**Background**

Campers, anglers and festival visitors want one chair for both eating upright and resting with their legs up. Most loungers that do this are too bulky for a small car. We want a folding camp chair with a reclining back, a leg rest and armrests, for one adult. We plan to sell 60,000 a year.

**Goals**

- Carry a 150 kg sitter in every back position without folding or tipping.
- Carry 700 N on one armrest, as when the sitter gets up.
- Recline from 20° or less to at least 50° off vertical, with at least five locked positions that can be changed while seated.
- Raise the leg rest by at least 35° as the back goes down, with no second adjustment.
- Support at least 650 mm of back length. The head support adjusts by at least 150 mm.
- No hard part of the chair touches the sitter's back.
- Hold a 66 mm drinks can.

**Constraints**

- Folded: within 1,250 × 350 × 300 mm, with the head support off and soft parts pressed flat.
- Open: no more than 800 mm wide with everything fitted.
- Mass: no more than 9 kg, since it is carried on one shoulder.
- Opened and folded by one adult, without tools or loose structural parts.
- Recline release: under 50 N by finger.
- Used outdoors in rain, dew and strong sun. It must pass EN 581 for camping seating, including finger traps.
- Works cost: about €35, for a shelf price near €130.
- The maker builds folding camping furniture. Skilled welders are few, and assembly is by hand in simple jigs.

---

## What a 150 kg sitter does to the frame

The seat takes 1,470 N. Fabric between two side frames also pulls them together. With 528 mm between the rails and an assumed sag of 100 mm, the pull is 1,470 × 528 / (8 × 100) = 970 N per side. This inward pull sizes much of the frame.

Fully reclined, I take half the body weight to lie on the back: 735 × sin 59° = 630 N square to it.

## Folding in two directions

| Question | Option | Outcome |
|---|---|---|
| Fold | Depth only | The bundle stays as wide as the chair, about 660 mm against 350. Out. |
| | **Depth and width together** | Two folding side frames joined by X braces. Chosen. |
| Frame metal | Aluminium, 250 MPa | Matching a 20 × 1.4 upright of 500 MPa steel takes about 20 × 4.5. It saves only 8% of the tube's mass, has two-thirds of the stiffness and costs more than twice as much per metre. Out on cost and sag. |
| | **Steel, 500 MPa** | Chosen, in a grade that can be bent and welded. S355 would leave no useful reserve under 150 kg. The mass suffers. |
| Holding the width | Removable crossbars | Loose parts. Out. |
| | **Hinged spreaders, past centre** | Chosen. |
| Recline lock | Friction clamp | 981 N per side at a friction of 0.2 on two faces needs a 2,450 N clamp. Too much for a finger. |
| | **Notched lever** | Chosen. |

Each side frame has a front leg, a rear leg, a seat rail and a short fitting that pivots on the rear leg. Open, the fitting lies against that leg. Its main bolt stands 14 mm ahead of its pivot, so the sitter's weight presses it home. To fold, it swings back and down through 149°.

The legs run 297 mm from the middle, under the armrests. Seat rails and uprights share a lane at 264 mm.

## Keeping the sides parallel as they close

The lower X joins the front feet to the seat rails. As the seat's front rises, the X grows taller and narrower, so one movement folds both ways.

Its upper pins lie 26.5 mm nearer the middle than its lower pins. Straight tubes would lose about 20 mm of that difference on closing, and the sides would lean. A 15° bend near each foot keeps it between 26.5 and 28.2 mm, and 2 mm slots in the upper yokes absorb the rest.

I estimate 650 N across the chair at an upper pin, 253 mm above the crossing. That is 164 N·m on 502 mm³, or 327 MPa in 25 × 10 × 1.5 tube.

The back X has fixed top pivots. Its feet drop about 110 mm on closing, so short links carry them. Half-way, the uprights spring inward by up to an estimated 2° and then come straight again. One diagonal is split and joined by cranked bridge plates, which lets both diagonals lie in one layer. They stand 79 mm behind the uprights' axes and bow to 99 mm at the crossing, leaving about 95 mm behind the taut mesh.

## Cloth as the spring

One spreader sits on the back X and one at the foot. Each has two bars in a housing, pushed 7° or 4° past centre. Passing centre stretches the width by 2 × 136 × (1 − cos 7°) = 2.0 mm at the back and 1.2 mm at the foot. The mesh pulls the bars against the housing and holds them. How much of that pull is left once the cloth has crept in sun and rain is to be tested.

## One lever for back and legs

The upright continues 138 mm below its main bolt as a crank. A drive link takes that motion to the leg-rest rail, 138 mm below the knee. The linkage is a parallelogram, so back and leg rest turn equally.

The armrest slides 112 mm along a pin on the front leg's head. A sprung lever drops one of eight notches over the pin. The pull per lever is 630 × 405 / 130 / 2 = 981 N. The blade keeps 13.65 × 2.5 mm above a notch, so tension and bending give 157 MPa.

The pin is M6 and its slot 6.3 mm wide, to keep fingers out. The release cam stops past centre and stays open, so the chair can fold with both hands free.

## Tube walls and pivots

- **Upright, 20 × 1.4:** the 611 mm above the armrest's pivot carries 258 N at its middle. That is 79 N·m on 356 mm³, or 221 MPa. With the cloth's inward pull I estimate 340 MPa.
- **Front leg, 22 × 1:** estimated 345 MPa at the seat bolt.
- **Seat rail, 22 × 2:** the cloth bends it sideways, with the bolt hole in the most stressed wall. A welded bush bridges the hole.
- **Hinge plates, 3 mm:** 48 mm wide at the first rivet, where they bend sideways.

## Pieces at 60,000 a year

Dies and moulds pay at this volume. With few welders, only ten small pieces per chair are welded; pivots are riveted or bolted.

| Family | Material | Process and what it asks |
|---|---|---|
| Legs, uprights, leg-rest rails, spreader bars | 500 MPa steel tube | Saw, drill, mill the back bars' noses, powder coat; stock sections |
| Seat rails, diagonals, cross tubes | 500 MPa steel tube | Bend, drill, coat; holes clear of bends |
| Drive links | S355 tube | Bend, press the ends flat, drill, coat; lightly loaded, so they keep a steel that flattens easily |
| Short links | S235 tube | Saw, drill, coat |
| Plates, lugs, yokes, lock levers | 500 MPa steel strip | Blank, bend where needed; one thickness each |
| Upright brackets, rail bushes | S235 | Press or saw, weld, coat |
| Leg bushes | S235 tube | Saw, zinc plate, flare in place |
| Spreader rivets | C10C | Cold-head, spin over |
| Fittings, housings, corners, caps, release levers | PA6-GF30 | Mould; draft and cored walls |
| Armrests | PP-GF30 | Mould; ribs, side cores |
| Feet | TPE | Mould; a steel washer under each tube |
| Lock springs | Stainless 304 | Coil |
| Sleeves, mesh, bindings, cup holder | Polyester | Cut, sew |
| Headrest | Foam in cloth | Cut, cover |

Bought: standard rivets, bolts, lock nuts, washers, spacers, tube plugs, clinch nuts, rubber cord, and hook and loop tape.

## Order of assembly

1. Weld brackets, lugs and rail bushes; coat; flare in the leg bushes; fit feet and plugs.
2. Sew the cloth and feed uprights and rails into its sleeves.
3. Rivet on hinge and leg head plates, then yokes, and the fittings to the rear legs.
4. Bolt legs, rails and uprights together, with the cup holder on the left seat bolt; add leg-rest rails and drive links.
5. Rivet in the lower X; screw on the back X, its top through the cloth's openings.
6. Add both spreaders, the armrests with their locks, whose pins also join the front and rear legs, and the headrest.
7. Open, lock, recline and fold every chair.

## Check against the brief

| Target | Verdict |
|---|---|
| 150 kg, no folding or tipping | To be tested. Estimates reach 345 MPa, and 380 at a bridge-plate corner if the feet slide freely. S355 would yield there, at 355. The 500 MPa steel gives 500 / 380 = 1.3 at no extra mass but a higher price. The whole chair is to be tested, for tipping too. |
| 700 N on an armrest | To be tested. The weakest strip under the pin's slot, in the armrest's keel, is 5 mm thick. At 4 mm it is estimated to start bowing at 740 N, which is too close. That load rises with the square of the thickness: 740 × (5 / 4)² = 1,156 N. |
| Recline, five positions | Met: 17° to 59°, eight positions |
| Leg rest 35° | Met: 42° |
| Back length 650 mm | Met: 747 mm of cloth |
| Head support 150 mm | Met: 262 mm, as 80 mm of hook tape moves on 342 mm straps |
| No hard part at the back | Not shown, to be tested. Sag fully reclined is 55–68 mm at 75 kg, 65–78 at 110 kg and 74–86 at 150 kg, in about 95 mm. That leaves 95 − 86 = 9 mm, too little to rest on an estimate. If a sitter does touch the back X, its brackets must grow, within the depth left in the fold. With the back X 20 mm nearer, heavy sitters would touch it. |
| 66 mm can | Met: 80 mm holder, though it leans back 22.5° with the seat, so a full open can may spill: its tab must be turned until it hangs upright |
| Folded size | Met as drawn: about 1,100 × 317 × 252 mm. The back X's distance from the mesh costs 20 mm of the 317, and 350 − 317 = 33 mm is left; to be checked again once the knee pivots have moved. |
| Open width 800 mm | Met: 724 mm with cup holder |
| Mass 9 kg | **Missed: 11.4 kg.** The walls needed for 150 kg cost this, and the 500 MPa steel only gives them a reserve. Question for the buyer: is that acceptable, or may a still stronger steel in thinner walls raise the price again? Whether that saves 11.4 − 9 = 2.4 kg without too much sag has to be worked out. A shoulder strap isn't in the model yet. |
| One adult, no tools | No loose structural parts; handling to be tested |
| Release under 50 N | To be measured on a dry, loaded lock. The handle is 83 mm long. At 55 mm it would take an estimated 26–33 N normally but up to 63 N dry and loaded; at 83 mm the worst is 63 × 55 / 83 = 42 N. |
| Weather, EN 581 | To be tested. For finger traps, the gaps between parts that move as the chair reclines and folds have yet to be worked out. |
| €35 works cost | Not costed. Steel tube, common stock sections and few welds serve it; the price of the 500 MPa steel works against it. |

One more hazard is open: the knee pivots are 570 mm high, above even a tall adult's knee hollows, so most sitters' feet may not reach the ground. Getting up could then end in a fall, so the pivots must come down; how far has to be worked out with the leg rest's ground clearance and the fold.

I have yet to draw the lower knee pivots, the upright cup holder and the shoulder strap in the model that follows. They hold up its release; the mass waits for the buyer's answer.

design.py (build123d, millimetres) builds the pieces and their assembly, and ends with product, the parts list, where each made piece names the folder of its shop programs. Its other words: bodies: what moves as one, the first standing still; joins: how the copies of a body hold; joints: a tree, each at 0 in the pose drawn; stops: copies that meet at the end of a range; loops: pins that close a linkage; followers: pushed along until they touch; springs: their two ends; cables: drawn only; order: each copy with the way it comes from, and how far; show: about six seconds of the product at work; set: formed after fitting; slings: cloth or cord fast to two bodies; bends: pressed aside as the other moves; seat: steadied by a rider; carries: the load of its use; yearly: how many are made in a year; spec: the ratings, loads, sizes and flows of such a product. Part 1 of 3:

FILE: design.py
"""Folding reclining camp chair. The sitter faces +y; his left is -x."""
from math import asin, atan2, cos, degrees, hypot, pi, radians, sin, tan

from build123d import *


def polar(length, angle):
    return Vector(length * cos(radians(angle)), length * sin(radians(angle)))


def bearing(line):
    return degrees(atan2(line.Y, line.X))


def meet(p, p_angle, q, q_angle):
    """Where two lines cross."""
    return p + polar((q - p).dot(polar(1, q_angle - 90)) / sin(radians(q_angle - p_angle)), p_angle)


# Stock: round tube (d, wall), flat tube (width, depth, wall)
REAR_TUBE, FRONT_TUBE, RAIL_TUBE, UPRIGHT_TUBE = (20, 1.8), (22, 1), (22, 2), (20, 1.4)
LEG_REST_TUBE, LINK_TUBE, FOOT_BAR_TUBE = (20, 0.8), (16, 0.6), (18, 1)
BRACE_TUBE, SHORT_TUBE, SPREADER_TUBE, TUBE_CORNER = (25, 10, 1.5), (20, 10, 0.8), (16, 10, 1.2), 2  # both X's are of the first
BUSH_6, BUSH_8, BUSH_PROUD, FLARE = (10, 1.8), (12, 1.8), 1, 1.5  # flared in the legs at the loaded pivots
RAIL_BUSH_TUBE, RAIL_BUSH_PROUD = (12, 2), 2  # welded in all round, it bridges its hole where the sling bends the seat rail most
PLATE, WALL, CLOTH, DRAFT = 3, 3, 0.5, 0.6
HOLE_5, HOLE_6, HOLE_8, NUT_HOLE = 5.3, 6.3, 8.3, 8.75
WASHER, THICK_WASHER, PLAY, OVERHANG = 1, 1.6, 0.2, 10
BUSH_HOLE_6, BUSH_HOLE_8, BUSH_LENGTH = BUSH_6[0] + PLAY, BUSH_8[0] + PLAY, RAIL_TUBE[0] + 2 * BUSH_PROUD
RAIL_BUSH_END = RAIL_TUBE[0] / 2 + RAIL_BUSH_PROUD

# Lanes: distances from the chair's middle
UPRIGHT_X, LEG_X = 264, 297
LEG_REST_X = UPRIGHT_X + RAIL_TUBE[0] / 2 + THICK_WASHER + LEG_REST_TUBE[0] / 2
ARM_X = UPRIGHT_X + UPRIGHT_TUBE[0] / 2 + WASHER

# Side frame: points are (y, z), angles rise from the forward level
REAR_ANGLE, FRONT_ANGLE, SEAT_ANGLE, BACK_ANGLE = 64.5, 119, 22.5, 107
REAR_LEG, FITTING_AT, FITTING_UP, FITTING_OUT = 680, 369, 76, 21
PLATE_DROP, PLATE_RIVETS, PLATE_R = 24, (62, 96), 11
WAIST_R = 24  # the hinge plates are widest at their first rivet, where the sling's pull bends them sideways
RAIL_START, RAIL_YOKE, RAIL_KNEE, LEG_YOKE, LEG_TOP, PLUG_ROOM = 50, 442, 540, 42, 44, 17
KNEE_DROP, RAIL_BEND, RAIL_BEND_R, YOKE_DROP = 27, 45, 44, 29  # the rail turns down to the knee, and the lower X ends under the cloth
CRANK, UPRIGHT_TOP, ARM_AT, ARM_OUT = 138, 777, 168, 18
APEX, FITTING_PIVOT = polar(REAR_LEG, REAR_ANGLE), polar(FITTING_AT, REAR_ANGLE)
MAIN = FITTING_PIVOT + polar(FITTING_UP, REAR_ANGLE) + polar(FITTING_OUT, REAR_ANGLE + 90)
LEG_HEAD, RAIL = APEX + polar(PLATE_DROP, FRONT_ANGLE - 90), MAIN + polar(PLATE_DROP, SEAT_ANGLE - 90)
FRONT_FOOT, SEAT_PIVOT = meet(LEG_HEAD, FRONT_ANGLE, Vector(), 0), meet(LEG_HEAD, FRONT_ANGLE, RAIL, SEAT_ANGLE)
FRONT_LEG, RAIL_PIVOT = (LEG_HEAD - FRONT_FOOT).length, (SEAT_PIVOT - RAIL).length
LOW_YOKE, HIGH_YOKE = FRONT_FOOT + polar(LEG_YOKE, FRONT_ANGLE), RAIL + polar(RAIL_YOKE, SEAT_ANGLE) + polar(YOKE_DROP, SEAT_ANGLE - 90)
KNEE = RAIL + polar(RAIL_KNEE, SEAT_ANGLE) + polar(KNEE_DROP, SEAT_ANGLE - 90)
CRANK_PIN, KNEE_PIN = MAIN - polar(CRANK, BACK_ANGLE), KNEE - polar(CRANK, BACK_ANGLE)
ARM_PIVOT = MAIN + polar(ARM_AT, BACK_ANGLE) + polar(ARM_OUT, BACK_ANGLE + 90)
ARM_ANGLE, ARM_PIN = bearing(APEX - ARM_PIVOT), (APEX - ARM_PIVOT).length

# Feet and leg fitting
FOOT_HEIGHT, FOOT_WALL, FOOT_SOLE, FOOT_RIM, FOOT_EDGE, FOOT_GRIP = 22, 1.6, 3, 2.5, 2.5, 0.35
PLUG_HEAD, PLUG_GRIP, FOOT_WASHER = 2, 0.2, 2  # each leg stands on a steel washer in its foot
FITTING, FITTING_TILT = hypot(FITTING_UP, FITTING_OUT), degrees(atan2(FITTING_OUT, FITTING_UP))
FITTING_HALF, FITTING_GAP, FITTING_WIDTHS, FITTING_HEAD, FITTING_SADDLE = 14.9, 10.3, (19, 28), 13, 55
FITTING_WALL, FITTING_CHEEK, FITTING_EDGE, BOLT_SINK, BOLT_SEAT, DRAIN, COAT = 2.6, 4.4, 2, 2, 14.6, 3, 0.08
FOLD = 180 - 2 * FITTING_TILT

# Drive link
LINK, LINK_FLAT, LINK_BEND_AT, LINK_BEND, LINK_R = (KNEE_PIN - CRANK_PIN).length, 26, 105, 14, 64
LINK_X = UPRIGHT_X - UPRIGHT_TUBE[0] / 2 - THICK_WASHER - LINK_TUBE[0] / 2
LINK_STEP = LEG_REST_X - LEG_REST_TUBE[0] / 2 - THICK_WASHER - LINK_TUBE[0] / 2 - LINK_X
LINK_END = 12

# Back X: points are (x, height above the main bolt); layers are distances behind the uprights' axes
TOP_PIVOT, CROSSING, LINK_PIVOT = Vector(UPRIGHT_X, 701), Vector(0, 248), Vector(UPRIGHT_X, 10)
BRACE_ANGLE, BRACE_ARM, BRACE_LEG, BRACE_KINK, BRACE_R = 57.7, 294, 285, 345, 100
BOW, BOW_FLAT, BOW_ANGLE = 20, 70, 8
SPREADER_PIVOT = CROSSING + polar(BRACE_ARM, BRACE_ANGLE)
BRACE_FOOT = CROSSING + polar(BRACE_LEG, -BRACE_ANGLE)
KINK = CROSSING + polar(BRACE_KINK, BRACE_ANGLE)
HALF_ANGLE, BRIDGE_STEP, BRIDGE_PITCH, BRIDGE_R = 180 - bearing(TOP_PIVOT - SPREADER_PIVOT), 8, 32, 12.5
BRIDGE_INNER = meet(polar(BRACE_ARM, 180 - BRACE_ANGLE), HALF_ANGLE, Vector(0, BRIDGE_STEP), 0)
BRIDGE_OUTER = BRIDGE_INNER + polar(BRIDGE_PITCH, HALF_ANGLE)
BRIDGE_HOLES = [BRIDGE_OUTER, BRIDGE_INNER, Vector(), -BRIDGE_INNER, -BRIDGE_OUTER]
HALF_SPREADER, LOWER_HALF = (polar(BRACE_ARM, 180 - BRACE_ANGLE) - BRIDGE_INNER).length, BRACE_FOOT - CROSSING + BRIDGE_INNER
UPPER_HALF = HALF_SPREADER + (TOP_PIVOT - SPREADER_PIVOT).length
SHORT_LINK, SPACER, SPLAY = (BRACE_FOOT - LINK_PIVOT).length, 8, (-2, 0.7)
BRACKET, BRACKET_HEIGHT, BRACKET_FOOT, ARM_BRACKET = 1.5, 22, 5.3, 29
STAND, STAND_LENGTH, STAND_FOOT, LINK_BRACKET = 2, 26, 6.5, 62  # so tall that a heavy sitter's back stays clear of the X
LINK_LAYER = LINK_BRACKET + WASHER + BRACE_TUBE[1] / 2
BRACE_LAYER = LINK_LAYER + WASHER + BRACE_TUBE[1]
SPREADER_LAYER = BRACE_LAYER + SPACER + BRACE_TUBE[1]
CAP, CAP_DISH = (28, 30, 16), (17, 0.5)
TOP_BRACKET = BRACE_LAYER - CAP[2] / 2 - PLAY - THICK_WASHER
SHOULDER, SHOULDER_HEAD, SHOULDER_CONE, SPREADER_TAIL = 8, (14, 3), 30, 6  # the spreader's outer rivets are thicker in the diagonal and the spacer, where they bend
SHOULDER_LENGTH, SPREADER_GRIP = BRACE_TUBE[1] + SPACER, BRACE_TUBE[1] + SPACER + SPREADER_TUBE[1] + 2 * PLAY
BUSH = (6.2, 8, 16.5)  # the top screw, with a locking patch, is drawn tight on it

# Spreaders: pivots' pitch, degrees past centre, and the housing (length, below and above the pivots, thickness)
BACK_PITCH, BACK_PAST, BACK_HOUSING = 44, 7, (92, 10, 24, 17)
FOOT_PITCH, FOOT_PAST, FOOT_HOUSING = 28, 4, (96, 11, 17, 26)
HOUSING_CORNER, TREAD_R, BAR_END, BAR_NOSE, FOOT_BAR_END, GROOVES, GROOVE_LENGTH = 8, 7, 8.5, 8.2, 7.5, (9, 13, 17), 52
FOOT_BAR_AT, CORNER_IN, CORNER_SCREW, CORNER_DECK, CORNER_TOP, CORNER_LOW, CORNER_NOSE, CORNER_BOSS = 456, 22, 28, 14, 41, 21, 11, 14
BACK_BAR = (SPREADER_PIVOT.X - BACK_PITCH / 2) / cos(radians(BACK_PAST))
FOOT_BAR = (LEG_REST_X - CORNER_IN - FOOT_PITCH / 2) / cos(radians(FOOT_PAST))

# Lower X: points are (x, height above the low yokes)
YOKE, YOKE_BEND, YOKE_GAP, YOKE_R = 2.5, 3.75, 21.8, 12.5
LOW_REACH, HIGH_REACH, YOKE_SLOT = 21, 24, 2  # the upper pins bear on their slots' ends when open, and draw back in the fold
LUG, LUG_WIDTH = 5, 36
CROSS_AT, CROSS_KNEE, CROSS_R, CROSS_ENDS = 243, 262, 100, (OVERHANG, 8)
CROSS_LOW = Vector(LEG_X - BUSH_LENGTH / 2 - LOW_REACH, 0)
CROSS_HIGH = Vector(UPRIGHT_X - LUG / 2 - HIGH_REACH, (HIGH_YOKE - LOW_YOKE).length)
CROSS_MID = Vector(0, CROSS_AT)
CROSS_PATH = [Vector(-CROSS_HIGH.X, CROSS_HIGH.Y), CROSS_MID + polar(CROSS_KNEE, -bearing(CROSS_HIGH - CROSS_MID)), CROSS_LOW]
BOW_PATH = [Vector(0, 0, BOW), Vector(BOW_FLAT, 0, BOW), Vector(BOW_FLAT + BOW / tan(radians(BOW_ANGLE)), 0)]
BRACE_BOWS = [[CROSSING + p.rotate(Axis.Z, angle) for p in BOW_PATH[1:]] for angle in (BRACE_ANGLE + 180, BRACE_ANGLE)]
BRACE_PATH = [CROSSING - polar(BRACE_LEG, BRACE_ANGLE), *reversed(BRACE_BOWS[0]), *BRACE_BOWS[1], KINK, TOP_PIVOT]
RAIL_PATH = [Vector(RAIL_START, 0), Vector(RAIL_KNEE - KNEE_DROP / tan(radians(RAIL_BEND)), 0), Vector(RAIL_KNEE, -KNEE_DROP)]

# Armrest and lock: points are (along, up) from the armrest's pivot, but SPRING_AT is (along, across)
ARM_TOP, ARM_RIM = [(-24, 20), (310, 42), (490, 64)], [(-24, 1), (-8, -13), (378, -13), (408, 24), (490, 45)]
ARM_WIDTH, ARM_CHAMFER, ARM_CORNERS, ARM_SWEEP, RUN_OUT = 55, 6, (10, 20), 300, 60
INNER_WALL, RIB, RIB_DEPTH, RIB_PITCH, RIB_COUNT = 4, 2.2, 8, 55, 8
GUIDE_Y, GUIDE_END, KEEL, KEEL_Y = 9.4, 176, 3, 38  # the guide backs the lock lever, and the keel lies against the leg head
BEAD, KEEL_PAD, BEAD_RUN = 5, 2, 40  # they stiffen the strips under the head pin's slot, and run on past its ends
FIN, FINS, FIN_LOW, ARM_GRIP = 11, 4, -7, Vector(400, 53)
NOTCHES, NOTCH_PITCH, NOTCH, LEVER_LIFT = 8, 16, HOLE_6, 2.9  # the head pin's slot is as narrow as a notch, and keeps fingers out
LEVER, LEVER_BEND, LEVER_Y, LEVER_STOP = 2.5, 4, 4.9, 300
LEVER_EYE, LEVER_BACK, LEVER_TAIL, LEVER_TEETH = 10, 17, 22, -3.5
TAB, TAB_ROOT, TAB_WIDTH, PIP = (356, 390), 9, 22, (4, 1.5)
SPRING_AT, SPRING_SEAT, SOCKET, SOCKET_MOUTH = (374, 23), 45, (11, 15), 25
SPRING_D, SPRING_WIRE, SPRING_COILS, SPRING_FREE = 10, 1, 10, 47
CAM_X, CAM_R, CAM_THROW, CAM_TURN, CAM_WIDTH = 366, 7, 17.5, 108, 31  # it stops past centre, and so holds the lock open
HANDLE, HANDLE_WALL, HEEL = 83, 4, 17
RECLINE, FOLD_RECLINE = (NOTCHES - 1) * NOTCH_PITCH, 33
BEAD_START, BEAD_LENGTH = ARM_PIN - BEAD_RUN, RECLINE + 2 * BEAD_RUN
SPRING_FITTED, CAM = SPRING_SEAT - TAB_ROOT + LEVER_BEND, Vector(CAM_X, TAB_ROOT - LEVER_BEND - LEVER - CAM_R)

# Cloth: spans run along the tube from its pivot; notches are (place, half length, depth). It is drawn flat and taut, with plain seams
# The seat is knitted polyester that stretches 1% under 0.55 N per mm of width; back and leg rest are woven and coated, and take 2.5 N per mm for that
MESH_X, LEG_MESH_X, LAP, SLACK, TAPE, SEAM = 180, 193, 12, 0.05, 9, 0.6
BACK_STRETCH, LEG_STRETCH = 8, 8  # so much narrower are these meshes cut, and drawn; sewn to the full lap, their pull holds the spreaders past centre
BACK_SPAN, SEAT_SPAN, LEG_SPAN = (32, 779), (-494, -108), (-368, -22)
OPENINGS, OPENING = (ARM_AT, 692), (24, 1.5, 65)  # half heights at the tube and at the tip, length
YOKE_OPENING = (20, 14, 55)  # in the seat sleeve's lower layer only
SEAT_NOTCHES, LEG_NOTCHES = [(-RAIL_PIVOT, 14, 32)], [(-CRANK - 2, 30, 34)]
TAIL_AT, TAIL_R, NOSE_R, TOP_TAPE, STRAP, STRAP_X, STRAP_LOW, HOOK = 90, 9, 45, 15, 20, 182, 428, 80
PILLOW, PILLOW_AT, PILLOW_OFF = (384, 136, 40), 602, 260  # length and thickness
CORD, CORDS, CORD_FOOT = 3, (262, 274), 281
CUP, CUP_HEIGHT, CUP_R, CUP_CLOTH, CUP_TAB, CUP_HANG = 80, 124, 16, 1, 28, 24  # it hangs on the seat's pivot bolt


def tube_section(tube):
    with BuildSketch() as section:
        for inset, mode in ((0, Mode.ADD), (tube[-1], Mode.SUBTRACT)):
            if len(tube) == 2:
                Circle(tube[0] / 2 - inset, mode=mode)
            else:
                RectangleRounded(tube[0] - 2 * inset, tube[1] - 2 * inset, TUBE_CORNER - inset, mode=mode)
    return section.sketch


def straight_tube(tube, start, end, holes):
    """Along x, with cross holes (x, d) along z."""
    with BuildPart() as piece:
        with BuildSketch(Plane.YZ.offset(start)):
            add(tube_section(tube))
        extrude(amount=end - start)
        for x, d in holes:
            with Locations((x, 0)):
                Hole(d / 2)
    return piece.part


def bent_tube(tube, path, radius, overhangs, holes):
    """From pivot to pivot; a flat tube's width lies across z."""
    first, *corners, last = path
    heading = (corners[0] - first).normalized()
    with BuildPart() as piece:
        with BuildLine():
            FilletPolyline(first - heading * overhangs[0], *corners, last + (last - corners[-1]).normalized() * overhangs[1], radius=radius)
        with BuildSketch(Plane(first - heading * overhangs[0], x_dir=heading.rotate(Axis.Z, 90), z_dir=heading)):
            add(tube_section(tube))
        sweep()
        for point, d in holes:
            with Locations(point):
                Hole(d / 2)
    return piece.part


def flared_bush(tube, length):
    """Along z. Both ends are rolled out over the tube that it passes through; drawn flat"""
    with BuildPart() as bush:
        Cylinder(tube[0] / 2, length)
        with Locations(*[(0, 0, k * (length - BUSH_PROUD) / 2) for k in (-1, 1)]):
            Cylinder(tube[0] / 2 + FLARE, BUSH_PROUD)
        Hole(tube[0] / 2 - tube[1])
    return bush.part


def foot_lift(tube, angle):
    """How far up the leg's axis the sole lies when its rim touches the floor."""
    lean = radians(abs(90 - angle))
    return (tube[0] / 2 + FOOT_RIM - FOOT_EDGE) * tan(lean) + FOOT_EDGE * (1 / cos(lean) - 1)


# Straight tubes: stock, start, end, holes
REAR_LEG_CUT = (REAR_TUBE, foot_lift(REAR_TUBE, REAR_ANGLE) + FOOT_SOLE + FOOT_WASHER, REAR_LEG + 13, [(FITTING_AT, BUSH_HOLE_6), (REAR_LEG, HOLE_6)])
FRONT_LEG_CUT = (FRONT_TUBE, foot_lift(FRONT_TUBE, FRONT_ANGLE) + FOOT_SOLE + FOOT_WASHER, FRONT_LEG - LEG_TOP,
                 [(LEG_YOKE, BUSH_HOLE_6), ((SEAT_PIVOT - FRONT_FOOT).length, BUSH_HOLE_8), *[(FRONT_LEG - u, HOLE_5) for u in PLATE_RIVETS]])
UPRIGHT_CUT = (UPRIGHT_TUBE, -CRANK - PLUG_ROOM, UPRIGHT_TOP, [(-CRANK, HOLE_6), (0, HOLE_8)])
LEG_REST_CUT = (LEG_REST_TUBE, CORNER_DECK + 2 - FOOT_BAR_AT, PLUG_ROOM, [(-CRANK, HOLE_6), (0, HOLE_6)])
SHORT_LINK_CUT = (SHORT_TUBE, -OVERHANG, SHORT_LINK + OVERHANG, [(0, HOLE_6), (SHORT_LINK, HOLE_6)])
BACK_BAR_CUT = (SPREADER_TUBE, -BAR_END, BACK_BAR + BAR_END, [(0, HOLE_5), (BACK_BAR, HOLE_6)])
FOOT_BAR_CUT = (FOOT_BAR_TUBE, -FOOT_BAR_END, FOOT_BAR + FOOT_BAR_END, [(0, HOLE_5), (FOOT_BAR, HOLE_5)])
SEAT_BUSH, YOKE_BUSH, FITTING_BUSH = (BUSH_8, BUSH_LENGTH), (BUSH_6, BUSH_LENGTH), (BUSH_6, REAR_TUBE[0] + 2 * BUSH_PROUD)

# Bent tubes: stock, path, radius, overhangs, holes
SEAT_RAIL_CUT = (RAIL_TUBE, RAIL_PATH, RAIL_BEND_R, (0, PLUG_ROOM), [*[(Vector(u, 0), HOLE_6) for u in PLATE_RIVETS], (Vector(RAIL_PIVOT, 0), BUSH_HOLE_8), (RAIL_PATH[2], HOLE_6)])
DIAGONAL_CUT = (BRACE_TUBE, BRACE_PATH, BRACE_R, (OVERHANG, OVERHANG), [(BRACE_PATH[0], HOLE_6), (CROSSING + BOW_PATH[0], HOLE_6), (SPREADER_PIVOT, HOLE_8), (TOP_PIVOT, HOLE_8)])
HALF_HOLES, UPPER_END, LOWER_END = [(Vector(u, 0, BOW), HOLE_6) for u in (0, BRIDGE_PITCH)], Vector(UPPER_HALF, 0), Vector(LOWER_HALF.length, 0)
UPPER_HALF_CUT = (BRACE_TUBE, [*BOW_PATH, UPPER_END], BRACE_R, (OVERHANG, OVERHANG), [*HALF_HOLES, (Vector(HALF_SPREADER, 0), HOLE_8), (UPPER_END, HOLE_8)])
LOWER_HALF_CUT = (BRACE_TUBE, [*BOW_PATH, LOWER_END], BRACE_R, (OVERHANG, OVERHANG), [*HALF_HOLES, (LOWER_END, HOLE_6)])
CROSS_CUT = (BRACE_TUBE, CROSS_PATH, CROSS_R, CROSS_ENDS, [(CROSS_PATH[0], HOLE_6), (CROSS_MID, HOLE_6), (CROSS_LOW, HOLE_6)])


def make_rear_leg():
    return straight_tube(*REAR_LEG_CUT)


def make_front_leg():
    return straight_tube(*FRONT_LEG_CUT)


def make_seat_rail():
    return bent_tube(*SEAT_RAIL_CUT)


def make_rail_bush():
    """Along z; its bore is drilled after welding."""
    with BuildPart() as bush:
        Cylinder(RAIL_BUSH_TUBE[0] / 2, 2 * RAIL_BUSH_END)
        Hole(HOLE_8 / 2)
    return bush.part


def make_seat_bush():
    return flared_bush(*SEAT_BUSH)


def make_yoke_bush():
    return flared_bush(*YOKE_BUSH)


def make_fitting_bush():
    return flared_bush(*FITTING_BUSH)


def make_upright():
    with BuildPart() as upright:
        add(straight_tube(*UPRIGHT_CUT))
        with Locations(Plane.XZ), Locations((LINK_PIVOT.Y, 0)):
            Hole(HOLE_6 / 2)
    return upright.part


def make_leg_rest_rail():
    with BuildPart() as rail:
        add(straight_tube(*LEG_REST_CUT))
        with Locations(Plane.XZ), Locations((CORNER_SCREW - FOOT_BAR_AT, 0)):
            Hole(HOLE_6 / 2)
    return rail.part


def make_upper_half_diagonal():
    return bent_tube(*UPPER_HALF_CUT)


def make_lower_half_diagonal():
    return bent_tube(*LOWER_HALF_CUT)


def make_whole_diagonal():
    return bent_tube(*DIAGONAL_CUT)

def make_cross_tube():
    return bent_tube(*CROSS_CUT)


def make_short_link():
    return straight_tube(*SHORT_LINK_CUT)


def make_back_bar():
    """Its outer end is rounded about the pivot."""
    with BuildPart() as bar:
        add(straight_tube(*BACK_BAR_CUT))
        with BuildSketch(), Locations((BACK_BAR, 0)):
            Rectangle(2 * BAR_END, 2 * BAR_END, align=(Align.MIN, Align.CENTER))
            Circle(BAR_NOSE, mode=Mode.SUBTRACT)
        extrude(amount=SPREADER_TUBE[1], both=True, mode=Mode.SUBTRACT)
    return bar.part

def make_spreader_rivet():
    """A shoulder rivet, put in from the sitter's side. Its tail, on z = 0, is spun over the back bar to a running fit."""
    d, (head, height) = SPREADER_TAIL, SHOULDER_HEAD
    step = SHOULDER_LENGTH - SPREADER_GRIP
    with BuildPart() as rivet:
        add(make_rivet(d, SPREADER_GRIP))
        split(bisect_by=Plane.XY.offset(step))
        with BuildSketch(Plane.XZ) as profile:
            Polygon((0, step), (0, -SPREADER_GRIP - height), (head / 2, -SPREADER_GRIP - height), (head / 2, -SPREADER_GRIP), (SHOULDER / 2, -SPREADER_GRIP),
                    (SHOULDER / 2, step - (SHOULDER - d) / 2 / tan(radians(SHOULDER_CONE))), (d / 2, step), align=None)
            fillet(profile.vertices().group_by(Axis.X)[-1].sort_by(Axis.Y)[0], height / 2)
        revolve()
    return rivet.part


def make_foot_bar():
    return straight_tube(*FOOT_BAR_CUT)


def make_drive_link():
    """Joggled toward +z, with both ends pressed flat to that side."""
    d, wall = LINK_TUBE
    width, neck = pi * (d - wall) / 2 + wall, LINK_FLAT + 1.2 * d
    ends = [(-LINK_END, 0, 1), (LINK + LINK_END, LINK_STEP, -1)]
    with BuildPart() as link:
        with BuildLine(Plane.XZ):
            FilletPolyline((neck - LINK_END, 0), (LINK_BEND_AT, 0), (LINK_BEND_AT + LINK_STEP / tan(radians(LINK_BEND)), LINK_STEP),
                           (LINK + LINK_END - neck, LINK_STEP), radius=LINK_R)
        with BuildSketch(Plane.YZ.offset(neck - LINK_END)):
            Circle(d / 2)
            Circle(d / 2 - wall, mode=Mode.SUBTRACT)
        sweep()
        for x, z, way in ends:
            with BuildSketch(Plane.YZ.offset(x)), Locations((0, z + d / 2 - wall)):
                SlotOverall(width, 2 * wall)
            extrude(amount=way * LINK_FLAT)
            for inset, mode in ((0, Mode.ADD), (wall, Mode.SUBTRACT)):
                with BuildSketch(Plane.YZ.offset(x + way * LINK_FLAT)), Locations((0, z + d / 2 - wall)):
                    SlotOverall(width - 2 * inset, max(2 * (wall - inset), 0.02))
                with BuildSketch(Plane.YZ.offset(x + way * neck)), Locations((0, z)):
                    SlotOverall(d - 2 * inset + 0.02, d - 2 * inset)
                loft(mode=mode)
        with Locations((0, 0), (LINK, 0)):
            Hole(HOLE_6 / 2)
        with Locations((LINK / 2, 0)):
            Hole(DRAIN / 2)  # vent
    return link.part


def make_hinge_plate():
    """In pairs, at the rear of each seat rail."""
    holes = [(u, -PLATE_DROP) for u in PLATE_RIVETS]
    eye, waist, tail = Vector(), *map(Vector, holes)
    with BuildPart() as plate:
        with BuildSketch(Plane.XY.offset(-PLATE / 2)):
            with Locations(waist):
                Circle(WAIST_R)
            for end in (eye, tail):
                flanks = [bearing(end - waist) + k * (90 - degrees(asin((WAIST_R - PLATE_R) / (end - waist).length))) for k in (-1, 1)]
                Polygon(waist + polar(WAIST_R, flanks[0]), *(end + polar(PLATE_R, a) for a in flanks), waist + polar(WAIST_R, flanks[1]), align=None)
                with Locations(end):
                    Circle(PLATE_R)
            Circle(HOLE_8 / 2, mode=Mode.SUBTRACT)
            with Locations(*holes):
                Circle(HOLE_6 / 2, mode=Mode.SUBTRACT)
        extrude(amount=PLATE)
    return plate.part


def make_leg_head_plate():
    """In pairs, at the top of each front leg."""
    holes = [(u, -PLATE_DROP) for u in PLATE_RIVETS]
    with BuildPart() as plate:
        with BuildSketch(Plane.XY.offset(-PLATE / 2)):
            with BuildLine():
                Polyline((0, 0), *holes, close=True)
            make_face()
            offset(amount=PLATE_R)
            Circle(HOLE_6 / 2, mode=Mode.SUBTRACT)
            with Locations(*holes):
                Circle(HOLE_5 / 2, mode=Mode.SUBTRACT)
        extrude(amount=PLATE)
    return plate.part


def make_bridge_plate():
    with BuildPart() as plate:
        with BuildSketch(Plane.XY.offset(-PLATE / 2)) as outline:
            with BuildLine():
                Polyline(BRIDGE_OUTER, BRIDGE_INNER, -BRIDGE_INNER, -BRIDGE_OUTER)
                offset(amount=BRIDGE_R)
            make_face()
            fillet([v for v in outline.vertices() if Vector(v).length < BRIDGE_INNER.length], 2 * PLATE)
            with Locations(*BRIDGE_HOLES):
                Circle(HOLE_6 / 2, mode=Mode.SUBTRACT)
        extrude(amount=PLATE)
    return plate.part


def channel(width, depth, height, t, radius):
    """A bent U: its web's outside on z = 0, its legs toward +z and apart along x."""
    with BuildPart() as piece:
        with BuildSketch(Plane.XZ):
            with Locations((0, depth)):
                RectangleRounded(width, 2 * depth, radius + t)
                RectangleRounded(width - 2 * t, 2 * (depth - t), radius, mode=Mode.SUBTRACT)
                Rectangle(width, depth, align=(Align.CENTER, Align.MIN), mode=Mode.SUBTRACT)
        extrude(amount=height / 2, both=True)
    return piece.part


def make_arm_bracket():
    with BuildPart() as bracket:
        add(channel(UPRIGHT_TUBE[0], ARM_BRACKET - BRACKET_FOOT, BRACKET_HEIGHT, BRACKET, BRACKET))
        with Locations(Plane.YZ), Locations((0, ARM_BRACKET - ARM_OUT)):
            Hole(HOLE_8 / 2)
    return bracket.part


def stand(height, d):
    """A U whose legs are coped to the upright, which runs along x."""
    with BuildPart() as bracket:
        add(channel(STAND_LENGTH, height - STAND_FOOT, UPRIGHT_TUBE[0], STAND, STAND))
        Hole(d / 2)
        with Locations(Plane.YZ), Locations((0, height)):
            Hole(UPRIGHT_TUBE[0] / 2)
    return bracket.part


def make_link_bracket():
    return stand(LINK_BRACKET, HOLE_6)


def make_top_bracket():
    return stand(TOP_BRACKET, NUT_HOLE)


def make_yoke_lug():
    """Hangs under the seat rail, and carries the upper yoke."""
    with BuildPart() as lug:
        with BuildSketch(Plane.XY.offset(-LUG / 2)) as outline:
            with Locations((0, -YOKE_R)):
                Rectangle(LUG_WIDTH, YOKE_R + YOKE_DROP - RAIL_TUBE[0] / 2, align=(Align.CENTER, Align.MIN))
            fillet(outline.vertices().group_by(Axis.Y)[0], YOKE_R)
            Circle(HOLE_6 / 2, mode=Mode.SUBTRACT)
        extrude(amount=LUG)
    return lug.part


def make_yoke(near=LOW_REACH, far=LOW_REACH):
    with BuildPart() as yoke:
        add(channel(YOKE_GAP + 2 * YOKE, far + YOKE_R, 2 * YOKE_R, YOKE, YOKE_BEND))
        Hole(HOLE_6 / 2)
        with BuildSketch(Plane.YZ):
            SlotCenterToCenter(2 * far, 2 * YOKE_R, rotation=90)
            with Locations((0, (near + far) / 2)):
                if far > near:
                    SlotCenterToCenter(far - near, HOLE_6, rotation=90, mode=Mode.SUBTRACT)
                else:
                    Circle(HOLE_6 / 2, mode=Mode.SUBTRACT)
        extrude(amount=YOKE_GAP, both=True, mode=Mode.INTERSECT)
    return yoke.part


def make_slotted_yoke():
    return make_yoke(HIGH_REACH, HIGH_REACH + YOKE_SLOT)


def lever_outline():
    """The blade, with a notch for each angle of the back."""
    with BuildSketch() as blade:
        first, last = ARM_PIN - NOTCH_PITCH, ARM_PIN + RECLINE + NOTCH_PITCH - NOTCH / 2
        Polygon((0, -LEVER_EYE), (first, LEVER_TEETH), (last, LEVER_TEETH), (TAB[0] - NOTCH, TAB_ROOT + LEVER), (TAB[0], TAB_ROOT + LEVER), (TAB[0], TAB_ROOT),
                (TAB[1], TAB_ROOT), (TAB[1], LEVER_TAIL), (TAB[0], LEVER_TAIL), (last, LEVER_BACK), (first, LEVER_BACK), (0, LEVER_EYE), align=None)
        Circle(LEVER_EYE)
        with Locations(*[(ARM_PIN + k * NOTCH_PITCH, PLAY - NOTCH) for k in range(NOTCHES)]):
            SlotCenterToCenter(2 * NOTCH, NOTCH, rotation=90, mode=Mode.SUBTRACT)
        fillet([v for v in blade.vertices() if v.Y == LEVER_TEETH and v.X > ARM_PIN - NOTCH] + blade.vertices().group_by(Axis.X)[-1].sort_by(Axis.Y)[-1:], LEVER / 2)
        Circle(HOLE_8 / 2, mode=Mode.SUBTRACT)
    return blade.sketch


def make_left_lock_lever():
    outer = LEVER_BEND + LEVER
    with BuildPart() as lever:
        with BuildSketch(Plane.XZ.offset(-LEVER_Y)):
            add(lever_outline())
        extrude(amount=-LEVER)
        with BuildSketch(Plane.YZ.offset(TAB[0])), Locations((LEVER_Y + outer, TAB_ROOT)):
            Circle(outer)
            Circle(LEVER_BEND, mode=Mode.SUBTRACT)
            Rectangle(outer, outer, align=Align.MAX, mode=Mode.INTERSECT)
        extrude(amount=TAB[1] - TAB[0])
        with BuildSketch(Plane.XY.offset(TAB_ROOT - outer)) as tab:
            with Locations((TAB[0], LEVER_Y + outer)):
                Rectangle(TAB[1] - TAB[0], TAB_WIDTH, align=Align.MIN)
            fillet(tab.vertices().group_by(Axis.Y)[-1], outer)
        extrude(amount=LEVER)
        for z, mode in ((TAB_ROOT - LEVER_BEND, Mode.ADD), (TAB_ROOT - outer, Mode.SUBTRACT)):
            with Locations((*SPRING_AT, z)):  # an embossed pip centres the spring
                Cone(PIP[0] / 2 + PIP[1], PIP[0] / 2, PIP[1], align=(Align.CENTER, Align.CENTER, Align.MIN), mode=mode)
    return lever.part


def make_right_lock_lever():
    return mirror(make_left_lock_lever(), Plane.XZ)


def make_release_lever():
    """A cam under the lock lever's tab, with a handle below it and a heel behind."""
    with BuildPart() as lever:
        with BuildSketch() as outline:
            with Locations((CAM_THROW / 2, 0)):
                SlotCenterToCenter(CAM_THROW, 2 * CAM_R)
            with Locations((0, -HANDLE / 2)):
                SlotCenterToCenter(HANDLE, HANDLE_WALL, rotation=90)
            with Locations((-HEEL / 2, 0)):
                SlotCenterToCenter(HEEL, HANDLE_WALL)
            fillet([v for v in outline.vertices() if CAM_R - 0.1 < Vector(v).length < CAM_R + 1 and abs(v.X) > 1], HANDLE_WALL / 4)
            with Locations(((CAM_THROW + CAM_R + WALL) / 2, 0)):
                SlotCenterToCenter(CAM_THROW - CAM_R - WALL, 2 * (CAM_R - WALL), mode=Mode.SUBTRACT)
            Circle(HOLE_5 / 2, mode=Mode.SUBTRACT)
        extrude(amount=CAM_WIDTH / 2, both=True, taper=DRAFT)
    return lever.part


def make_lock_spring():
    return ring(SPRING_D - 2 * SPRING_WIRE, SPRING_D, SPRING_FITTED)


def under(line, radius=0):
    """All that lies under a line of the armrest's side view, carried on past both ends."""
    line = [Vector(p) for p in line]
    ends = [end + (end - inner).normalized() * RUN_OUT for end, inner in ((line[0], line[1]), (line[-1], line[-2]))]
    with BuildPart() as block:
        with BuildSketch(Plane.XZ) as profile:
            Polygon((ends[0].X, -RUN_OUT), (ends[1].X, -RUN_OUT), ends[1], *line[-2:0:-1], ends[0], align=None)
            if radius:
                fillet(profile.vertices().sort_by(Axis.X)[2], radius)
        extrude(amount=2 * ARM_WIDTH, both=True)
    return block.part


def arm_body(inset):
    """The armrest's outside, or with an inset the room under it."""
    rear, front, low = ARM_TOP[0][0] + inset, ARM_TOP[-1][0] - inset, ARM_RIM[1][1] - 2
    with BuildPart() as body:
        with BuildSketch(Plane.XY.offset(low)) as plan:
            with Locations((rear, ARM_WIDTH - inset)):
                Rectangle(front - rear, ARM_WIDTH - inset - inset * INNER_WALL / WALL, align=(Align.MIN, Align.MAX))
            fillet(plan.vertices().group_by(Axis.X)[0], ARM_CORNERS[0] - inset)
            fillet(plan.vertices().group_by(Axis.X)[-1], ARM_CORNERS[1] - inset)
        extrude(amount=2 * RUN_OUT, taper=DRAFT)
        add(Pos(Z=-inset) * under(ARM_TOP, ARM_SWEEP), mode=Mode.INTERSECT)
        top = [f for f in body.faces() if f.normal_at().Z > 0.9]
        chamfer([e for f in top for e in f.edges() if abs(e.center().Y - ARM_WIDTH / 2) > 1 or not 0 < e.center().X < front - 5], ARM_CHAMFER - 0.6 * inset)
    return body.part


def rib(x, y, z, length, width):
    """Rises from its corner (x, y, z) to the armrest's roof."""
    with BuildPart() as wall:
        with BuildSketch(Plane.XY.offset(z)), Locations((x + length / 2, y + width / 2)):
            Rectangle(length, width)
        extrude(amount=ARM_TOP[-1][1] - z, taper=-DRAFT)
    return wall.part


def arm_ribs():
    rear, front, rim, lobe = ARM_TOP[0][0], ARM_TOP[-1][0], ARM_RIM[1][1], polar(CAM_THROW, CAM_TURN)
    with BuildPart() as ribs:
        add(rib(rear, GUIDE_Y - RIB / 2, rim, front - rear, RIB))
        add([rib(RIB_PITCH * (k + 1), GUIDE_Y, rim, RIB, KEEL_Y - GUIDE_Y) for k in range(RIB_COUNT)])
        add([rib(RIB_PITCH * (k + 0.5), KEEL_Y, rim, RIB, ARM_WIDTH - KEEL_Y) for k in range(RIB_COUNT)])  # staggered, so that no lump forms at the keel
        add(Pos(Z=-WALL - RIB_DEPTH) * under(ARM_TOP, ARM_SWEEP), mode=Mode.SUBTRACT)
        add(rib(rear, GUIDE_Y - RIB / 2, rim, GUIDE_END - rear, RIB))
        add(rib(rear, KEEL_Y - KEEL / 2, rim, front - rear, KEEL))
        add(rib(BEAD_START, KEEL_Y, rim, BEAD_LENGTH, KEEL / 2 + KEEL_PAD))
        add(under(ARM_RIM), mode=Mode.SUBTRACT)
        add([rib(rear + WALL - 0.5, GUIDE_Y - RIB / 2 + (k + 1) * (KEEL_Y - GUIDE_Y) / (FINS + 1), FIN_LOW, FIN, RIB) for k in range(FINS)])  # the ribbed heel
        add(rib(LEVER_STOP - RIB, 0, LEVER_BACK + LEVER_STOP * tan(radians(LEVER_LIFT)) + 0.05, RIB, GUIDE_Y))  # stops the lock lever
        add(rib(CAM.X + lobe.X - CAM_R - lobe.Y * tan(radians(DRAFT)) - WALL, GUIDE_Y, CAM.Y + HANDLE_WALL / 2, WALL, KEEL_Y - GUIDE_Y))  # stops the cam both ways
        with BuildSketch(Plane.XY.offset(SOCKET_MOUTH)), Locations(SPRING_AT):
            Circle(SOCKET[1] / 2)
        extrude(amount=SOCKET_MOUTH, taper=-DRAFT)
        with BuildSketch(Plane.XY.offset(SOCKET_MOUTH)), Locations(SPRING_AT):
            Circle(SOCKET[0] / 2)
        extrude(amount=SOCKET_MOUTH, taper=DRAFT, mode=Mode.SUBTRACT)
        add(rib(SPRING_AT[0] - SOCKET[0] / 2, SPRING_AT[1] - RIB / 2, SPRING_SEAT, SOCKET[0], RIB))  # the spring's seat
        add(arm_body(WALL / 2), mode=Mode.INTERSECT)
    return ribs.part


def arm_cores():
    """From the inner side: the head pin's slot and the pivot, as far as the keel, and the cam's pivot right through."""
    reach = KEEL_Y + KEEL + KEEL_PAD
    with BuildPart() as cores:
        with BuildSketch(Plane.XZ.offset(RUN_OUT)):
            Circle(HOLE_8 / 2)
            with Locations((ARM_PIN + RECLINE / 2, 0)):
                SlotCenterToCenter(RECLINE, NOTCH)
        extrude(amount=-RUN_OUT - reach)
        with Locations(Plane.XZ), Locations(CAM):
            Cylinder(HOLE_5 / 2, 2 * RUN_OUT)
    return cores.part


def make_left_armrest():
    """A ribbed channel: y = 0 is its inner side. The leg head lies between the inner wall and the keel, and its pin runs in their slots."""
    with BuildPart() as armrest:
        add(arm_body(0))
        add(arm_body(WALL), mode=Mode.SUBTRACT)
        add(under(ARM_RIM), mode=Mode.SUBTRACT)
        add(arm_ribs())
        with BuildSketch(Plane.XY.offset(ARM_RIM[1][1])), Locations((BEAD_START + BEAD_LENGTH / 2, INNER_WALL / 2)):
            Trapezoid(BEAD_LENGTH, BEAD + INNER_WALL / 2, 30, rotation=180, align=(Align.CENTER, Align.MIN))
        extrude(amount=BEAD, taper=2 * DRAFT)
        add(arm_cores(), mode=Mode.SUBTRACT)
    return armrest.part


def make_right_armrest():
    return mirror(make_left_armrest(), Plane.XZ)


def leg_cap(tube):
    r = tube[0] / 2
    with BuildPart() as foot:
        with BuildSketch(Plane.XZ):
            with BuildLine():
                Line((0, 0), (r + FOOT_RIM - FOOT_EDGE, 0))
                ThreePointArc((r + FOOT_RIM - FOOT_EDGE, 0), (r + FOOT_RIM, FOOT_EDGE), (r + FOOT_WALL, 2 * FOOT_EDGE - 0.3))
                Polyline((r + FOOT_WALL, 2 * FOOT_EDGE - 0.3), (r + FOOT_WALL - 0.25, FOOT_HEIGHT), (r + 0.3, FOOT_HEIGHT), (r - FOOT_GRIP / 2, FOOT_HEIGHT - 1),
                         (r - FOOT_GRIP, FOOT_SOLE), (0, FOOT_SOLE), (0, 0))
            make_face()
        revolve()
    return foot.part


def make_rear_foot():
    return leg_cap(REAR_TUBE)


def make_front_foot():
    return leg_cap(FRONT_TUBE)


def fitting_half(z):
    return FITTING_HALF - (FITTING - z) * tan(radians(DRAFT))


def fitting_pocket():
    """Cores the fitting's head from above."""
    tip, top = -FITTING_WIDTHS[0] / 2, FITTING + FITTING_HEAD + 1
    with BuildPart() as pocket:
        for z, width in zip((tip, top), FITTING_WIDTHS):
            with BuildSketch(Plane.XY.offset(z)):
                RectangleRounded(2 * (fitting_half(z) - FITTING_CHEEK), width - 2 * FITTING_WALL, 1)
        loft()
        split(bisect_by=Plane.XY.offset(FITTING_SADDLE + FITTING_WALL))
        with Locations(Rot(FITTING_TILT, 0, 0), Rot(-FITTING_TILT, 0, 0)):
            Cylinder(REAR_TUBE[0] / 2 + FITTING_WALL, 3 * top, mode=Mode.SUBTRACT)
    return pocket.part


def make_leg_fitting():
    """From its pivot on the rear leg up z to the main bolt, both along x. One saddle lies on the leg when open, the other when folded."""
    tip, top = -FITTING_WIDTHS[0] / 2, FITTING + FITTING_HEAD
    with BuildPart() as fitting:
        for z, width in zip((tip, top), FITTING_WIDTHS):
            with BuildSketch(Plane.XY.offset(z)):
                RectangleRounded(2 * fitting_half(z), width, FITTING_EDGE + 1)
        loft()
        fillet(fitting.faces().sort_by(Axis.Z)[-1].edges(), FITTING_EDGE)
        with BuildSketch(Plane.YZ):
            Rectangle(2 * top, top, align=(Align.CENTER, Align.MAX))
            Circle(-tip + 0.8, mode=Mode.SUBTRACT)
        extrude(amount=top, both=True, mode=Mode.SUBTRACT)
        with BuildSketch(Plane.XY.offset(FITTING_SADDLE)):
            Rectangle(2 * (FITTING_GAP + FITTING_HALF - fitting_half(FITTING_SADDLE)), top)
        extrude(amount=-top, taper=-DRAFT, mode=Mode.SUBTRACT)
        with Locations(Rot(FITTING_TILT, 0, 0), Rot(-FITTING_TILT, 0, 0)):
            Cylinder(REAR_TUBE[0] / 2 + COAT, 3 * top, mode=Mode.SUBTRACT)
        add(fitting_pocket(), mode=Mode.SUBTRACT)
        Hole(DRAIN / 2)
        with Locations(Plane.YZ):
            Hole(HOLE_6 / 2)
            with Locations((0, FITTING, FITTING_HALF)):
                CounterBoreHole(HOLE_8 / 2, BOLT_SEAT / 2, BOLT_SINK)
    return fitting.part


def housing_room(size, pitch, bar, past):
    """Open below; the lips at its ends stop the bars past centre."""
    length, below, above = size[:3]
    lip = bar[0] / 2 / cos(radians(past)) + (length - pitch) / 2 * tan(radians(past)) + 0.03
    with BuildPart() as room:
        with BuildSketch() as outline:
            Polygon((WALL - length / 2, 0), (length / 2 - WALL, 0), (length / 2 - WALL - 0.3, above - WALL), (WALL + 0.3 - length / 2, above - WALL), align=None)
            fillet(outline.vertices().group_by(Axis.Y)[-1], HOUSING_CORNER - WALL)
            with Locations((0, lip)):
                Rectangle(length + 4, 2 * above + below, align=(Align.CENTER, Align.MAX))
        extrude(amount=size[3], both=True)
        with BuildSketch(Plane.XZ.offset(-above)):
            Rectangle(2 * length, bar[1] + PLAY)
        extrude(amount=3 * above + below, taper=-DRAFT, mode=Mode.INTERSECT)
    return room.part


def housing(size, pitch, bar, past):
    length, below, above, thickness = size
    with BuildPart() as shell:
        with BuildSketch(), Locations((0, (above - below) / 2)):
            RectangleRounded(length, above + below, HOUSING_CORNER)
        extrude(amount=thickness / 2, both=True, taper=1)
        fillet([*shell.faces().sort_by(Axis.Z)[0].edges(), *shell.faces().sort_by(Axis.Z)[-1].edges()], WALL / 2)
        add(housing_room(size, pitch, bar, past), mode=Mode.SUBTRACT)
        with GridLocations(pitch, 0, 2, 1):
            Hole(HOLE_5 / 2)
    return shell.part


BACK_LOCK = (BACK_HOUSING, BACK_PITCH, SPREADER_TUBE[:2], BACK_PAST)

FOOT_LOCK = (FOOT_HOUSING, FOOT_PITCH, (FOOT_BAR_TUBE[0],) * 2, FOOT_PAST)


def make_back_housing():
    with BuildPart() as shell:
        add(housing(*BACK_LOCK))
        with BuildSketch(Plane.XY.offset(BACK_HOUSING[3] / 2)), Locations(*[(0, y) for y in GROOVES]):
            SlotOverall(GROOVE_LENGTH, 2.4)
        extrude(amount=-0.7, taper=30, mode=Mode.SUBTRACT)
    return shell.part


def make_foot_housing():
    """Its tread is crowned."""
    length, _, above, thickness = FOOT_HOUSING
    with BuildPart() as shell:
        add(housing(*FOOT_LOCK))
        with BuildSketch(Plane.YZ), Locations((above + PLAY, 0)):
            RectangleRounded(3 * above, thickness + PLAY, TREAD_R, align=(Align.MAX, Align.CENTER))
        extrude(amount=length, both=True, mode=Mode.INTERSECT)
    return shell.part

def corner_outline(inset):
    outer = CORNER_IN + LEG_REST_TUBE[0] / 2 + WALL + 0.5 - inset
    with BuildSketch() as outline:
        Polygon((-CORNER_NOSE - 10 * inset, inset - CORNER_LOW - inset / 5), (outer, inset - CORNER_LOW + inset / 5), (outer, CORNER_DECK + WALL - inset),
                (-CORNER_NOSE - 10 * inset, CORNER_DECK + WALL - inset + inset / 5), align=None)
        fillet(outline.vertices().group_by(Axis.X)[-1].sort_by(Axis.Y)[0], CORNER_LOW + CORNER_DECK - 1 - 1.2 * inset)
    return outline.sketch


def corner_room():
    """Open inward and upward, where the foot bar swings."""
    with BuildPart() as room:
        with BuildSketch():
            add(corner_outline(WALL))
            with Locations((CORNER_IN - LEG_REST_TUBE[0] / 2 - WALL - 0.4, 0)):
                Rectangle(CORNER_TOP, CORNER_DECK + WALL + 2, align=(Align.MAX, Align.MIN))
        extrude(amount=CORNER_TOP, both=True)
        with BuildSketch(Plane.YZ.offset(CORNER_TOP)):
            Rectangle(3 * CORNER_TOP, FOOT_BAR_TUBE[0])
        extrude(amount=-3 * CORNER_TOP, taper=-DRAFT, mode=Mode.INTERSECT)
    return room.part


def corner_socket():
    r = (LEG_REST_TUBE[0] + PLAY) / 2
    with BuildPart() as socket:
        with Locations(Plane((CORNER_IN, CORNER_DECK - 1, 0), x_dir=(1, 0, 0), z_dir=(0, 1, 0))):
            Cone(r, r + 2 * CORNER_TOP * tan(radians(DRAFT)), 2 * CORNER_TOP, align=(Align.CENTER, Align.CENTER, Align.MIN))
    return socket.part


def make_foot_corner():
    """About the foot bar's pivot; its socket takes the leg-rest rail."""
    half = FOOT_HOUSING[3] / 2
    with BuildPart() as corner:
        with BuildSketch():
            add(corner_outline(0))
        extrude(amount=half, both=True, taper=1)
        fillet([*corner.faces().sort_by(Axis.Z)[0].edges(), *corner.faces().sort_by(Axis.Z)[-1].edges()], WALL / 2)
        with BuildSketch(Plane.XZ.offset(-CORNER_DECK)), Locations((CORNER_IN, 0)):
            Circle(half - 0.2)
        extrude(amount=CORNER_DECK - CORNER_TOP)
        with BuildSketch(), Locations((CORNER_IN, CORNER_SCREW)):
            Circle(CORNER_BOSS / 2)
        extrude(amount=half + 0.5, both=True, taper=1)
        add(corner_room(), mode=Mode.SUBTRACT)
        add(corner_socket(), mode=Mode.SUBTRACT)
        Hole(HOLE_5 / 2)
        with Locations((CORNER_IN, CORNER_SCREW)):
            Hole(HOLE_6 / 2)
    return corner.part


def cap_socket():
    with BuildPart() as socket:
        with BuildSketch(Plane.YZ.offset(OVERHANG + PLAY)):
            RectangleRounded(BRACE_TUBE[0] + PLAY, BRACE_TUBE[1] + PLAY, TUBE_CORNER)
        extrude(amount=-2 * CAP[0], taper=-DRAFT)
    return socket.part


def make_diagonal_cap():
    """Closes the top of a diagonal, and turns on the top bracket's screw."""
    with BuildPart() as cap:
        with BuildSketch():
            RectangleRounded(CAP[0], CAP[1], 4)
        extrude(amount=CAP[2] / 2, both=True, taper=1)
        fillet([*cap.faces().sort_by(Axis.Z)[0].edges(), *cap.faces().sort_by(Axis.Z)[-1].edges()], WALL - 0.5)
        add(cap_socket(), mode=Mode.SUBTRACT)
        with Locations((0, 0, CAP[2] / 2)):
            CounterBoreHole(HOLE_8 / 2, CAP_DISH[0] / 2, CAP_DISH[1])
    return cap.part


# Sleeves: the tube's radius with slack, and the reach from its axis to the mesh
BACK_SLEEVE = (UPRIGHT_TUBE[0] / 2 + SLACK, UPRIGHT_X - MESH_X)
SEAT_SLEEVE = (RAIL_TUBE[0] / 2 + SLACK, UPRIGHT_X - MESH_X)
LEG_SLEEVE = (LEG_REST_TUBE[0] / 2 + SLACK, LEG_REST_X - LEG_MESH_X)


def sleeve_slope(r, reach):
    """The angle at which the rear layer runs from the tube down to the seam."""
    return degrees(atan2(r - CLOTH, reach - LAP) + asin(r / hypot(reach - LAP, r - CLOTH)))


def sleeve_outline(size, k):
    """A sleeve's section, k outside the cloth's inner face."""
    (r, reach), slope = size, sleeve_slope(*size)
    with BuildSketch() as outline:
        with BuildLine():
            Polyline(polar(r + k, 90 + slope), (LAP - reach - k * tan(radians(slope / 2)), CLOTH - r + k), (-reach, CLOTH - r + k), (-reach, -r - k), (0, -r - k))
            ThreePointArc((0, -r - k), (r + k, 0), polar(r + k, 90 + slope))
        make_face()
    return outline.sketch


def sleeve(size, span, lift=0):
    """Cloth folded round a tube along y and lapped on the mesh toward -x; the sitter is on its -z side."""
    with BuildPart() as cloth:
        with BuildSketch(Plane.XZ.offset(-span[0])):
            add(sleeve_outline(size, lift + CLOTH))
            add(sleeve_outline(size, lift), mode=Mode.SUBTRACT)
        extrude(amount=span[0] - span[1])
    return cloth.part


def make_sleeve_top():
    """Shuts a back sleeve over the upright's plug, so that the back hangs from it."""
    with BuildPart() as top:
        with BuildSketch(Plane.XZ):
            add(sleeve_outline(BACK_SLEEVE, 2 * CLOTH))
            Rectangle(2 * (BACK_SLEEVE[1] - LAP - 3), 4 * BACK_SLEEVE[0], mode=Mode.INTERSECT)
        extrude(amount=CLOTH / 2, both=True)
    return top.part


def lens(half, tip, length):
    with BuildSketch() as outline:
        with BuildLine():
            for way in (1, -1):
                ThreePointArc((0, way * half), (-length / 2, way * (0.72 * half + 0.28 * tip)), (-length, way * tip))
            Line((-length, tip), (-length, -tip))
            Line((0, half), (0, -half))
        make_face()
    return outline.sketch


def opening(size, half, tip, length):
    """A window in a sleeve's rear layer, which runs on a quarter of the way round the tube."""
    r = size[0]
    with BuildPart() as window:
        with BuildSketch(Plane.XY.offset(r - CLOTH / 2)):
            add(lens(half, tip, length))
        extrude(amount=3 * CLOTH)
        Box(2 * r, 2 * half, 2 * r, align=(Align.MIN, Align.CENTER, Align.MIN))
    return Rot(0, -sleeve_slope(*size), 0) * window.part


def notched(size, span, notches):
    with BuildPart() as cloth:
        add(sleeve(size, span))
        for y, half, depth in notches:
            with Locations((0, y)):
                Box(2 * depth, 2 * half, depth, mode=Mode.SUBTRACT)
    return cloth.part


def make_right_back_sleeve():
    with BuildPart() as cloth:
        add(sleeve(BACK_SLEEVE, BACK_SPAN))
        with Locations(*[(0, y) for y in OPENINGS]):
            add(opening(BACK_SLEEVE, *OPENING), mode=Mode.SUBTRACT)
    return cloth.part


def make_left_back_sleeve():
    return mirror(make_right_back_sleeve(), Plane.YZ)


def make_right_seat_sleeve():
    with BuildPart() as cloth:
        add(notched(SEAT_SLEEVE, SEAT_SPAN, SEAT_NOTCHES))
        with Locations((0, -RAIL_YOKE)):
            add(opening(SEAT_SLEEVE, *YOKE_OPENING), mode=Mode.SUBTRACT)
    return cloth.part


def make_left_seat_sleeve():
    return mirror(make_right_seat_sleeve(), Plane.YZ)


def make_right_leg_sleeve():
    return notched(LEG_SLEEVE, LEG_SPAN, LEG_NOTCHES)


def make_left_leg_sleeve():
    return mirror(make_right_leg_sleeve(), Plane.YZ)


def make_sleeve_binding():
    return sleeve(BACK_SLEEVE, (-TAPE / 2, TAPE / 2), CLOTH)


BINDING = (OPENING[0] + TAPE, OPENING[1] + TAPE - 2, OPENING[2] + 6)


def make_opening_binding():
    with BuildPart() as tape:
        add(sleeve(BACK_SLEEVE, (-2 * BINDING[0], 2 * BINDING[0]), CLOTH))
        add(opening(BACK_SLEEVE, *BINDING), mode=Mode.INTERSECT)
        add(opening(BACK_SLEEVE, *OPENING), mode=Mode.SUBTRACT)
    return tape.part


def panel(half, span):
    with BuildPart() as cloth:
        with BuildSketch(), Locations((0, span[0])):
            Rectangle(2 * half, span[1] - span[0], align=(Align.CENTER, Align.MIN))
        extrude(amount=CLOTH)
    return cloth.part


# Flat cloth: half width, span
BACK_MESH, SEAT_MESH, LEG_MESH = (MESH_X + LAP - 1 - BACK_STRETCH / 2, BACK_SPAN), (MESH_X + LAP - 1, SEAT_SPAN), (LEG_MESH_X + LAP - 1 - LEG_STRETCH / 2, LEG_SPAN)
TOP_BINDING, LEG_BINDING = (MESH_X, (BACK_SPAN[1] - TOP_TAPE, BACK_SPAN[1])), (LEG_MESH_X, (LEG_SPAN[0], LEG_SPAN[0] + TAPE))
HEADREST_STRAP, HOOK_TAPE = (STRAP / 2, (STRAP_LOW, BACK_SPAN[1] - TAPE)), (STRAP / 2, (-HOOK / 2, HOOK / 2))
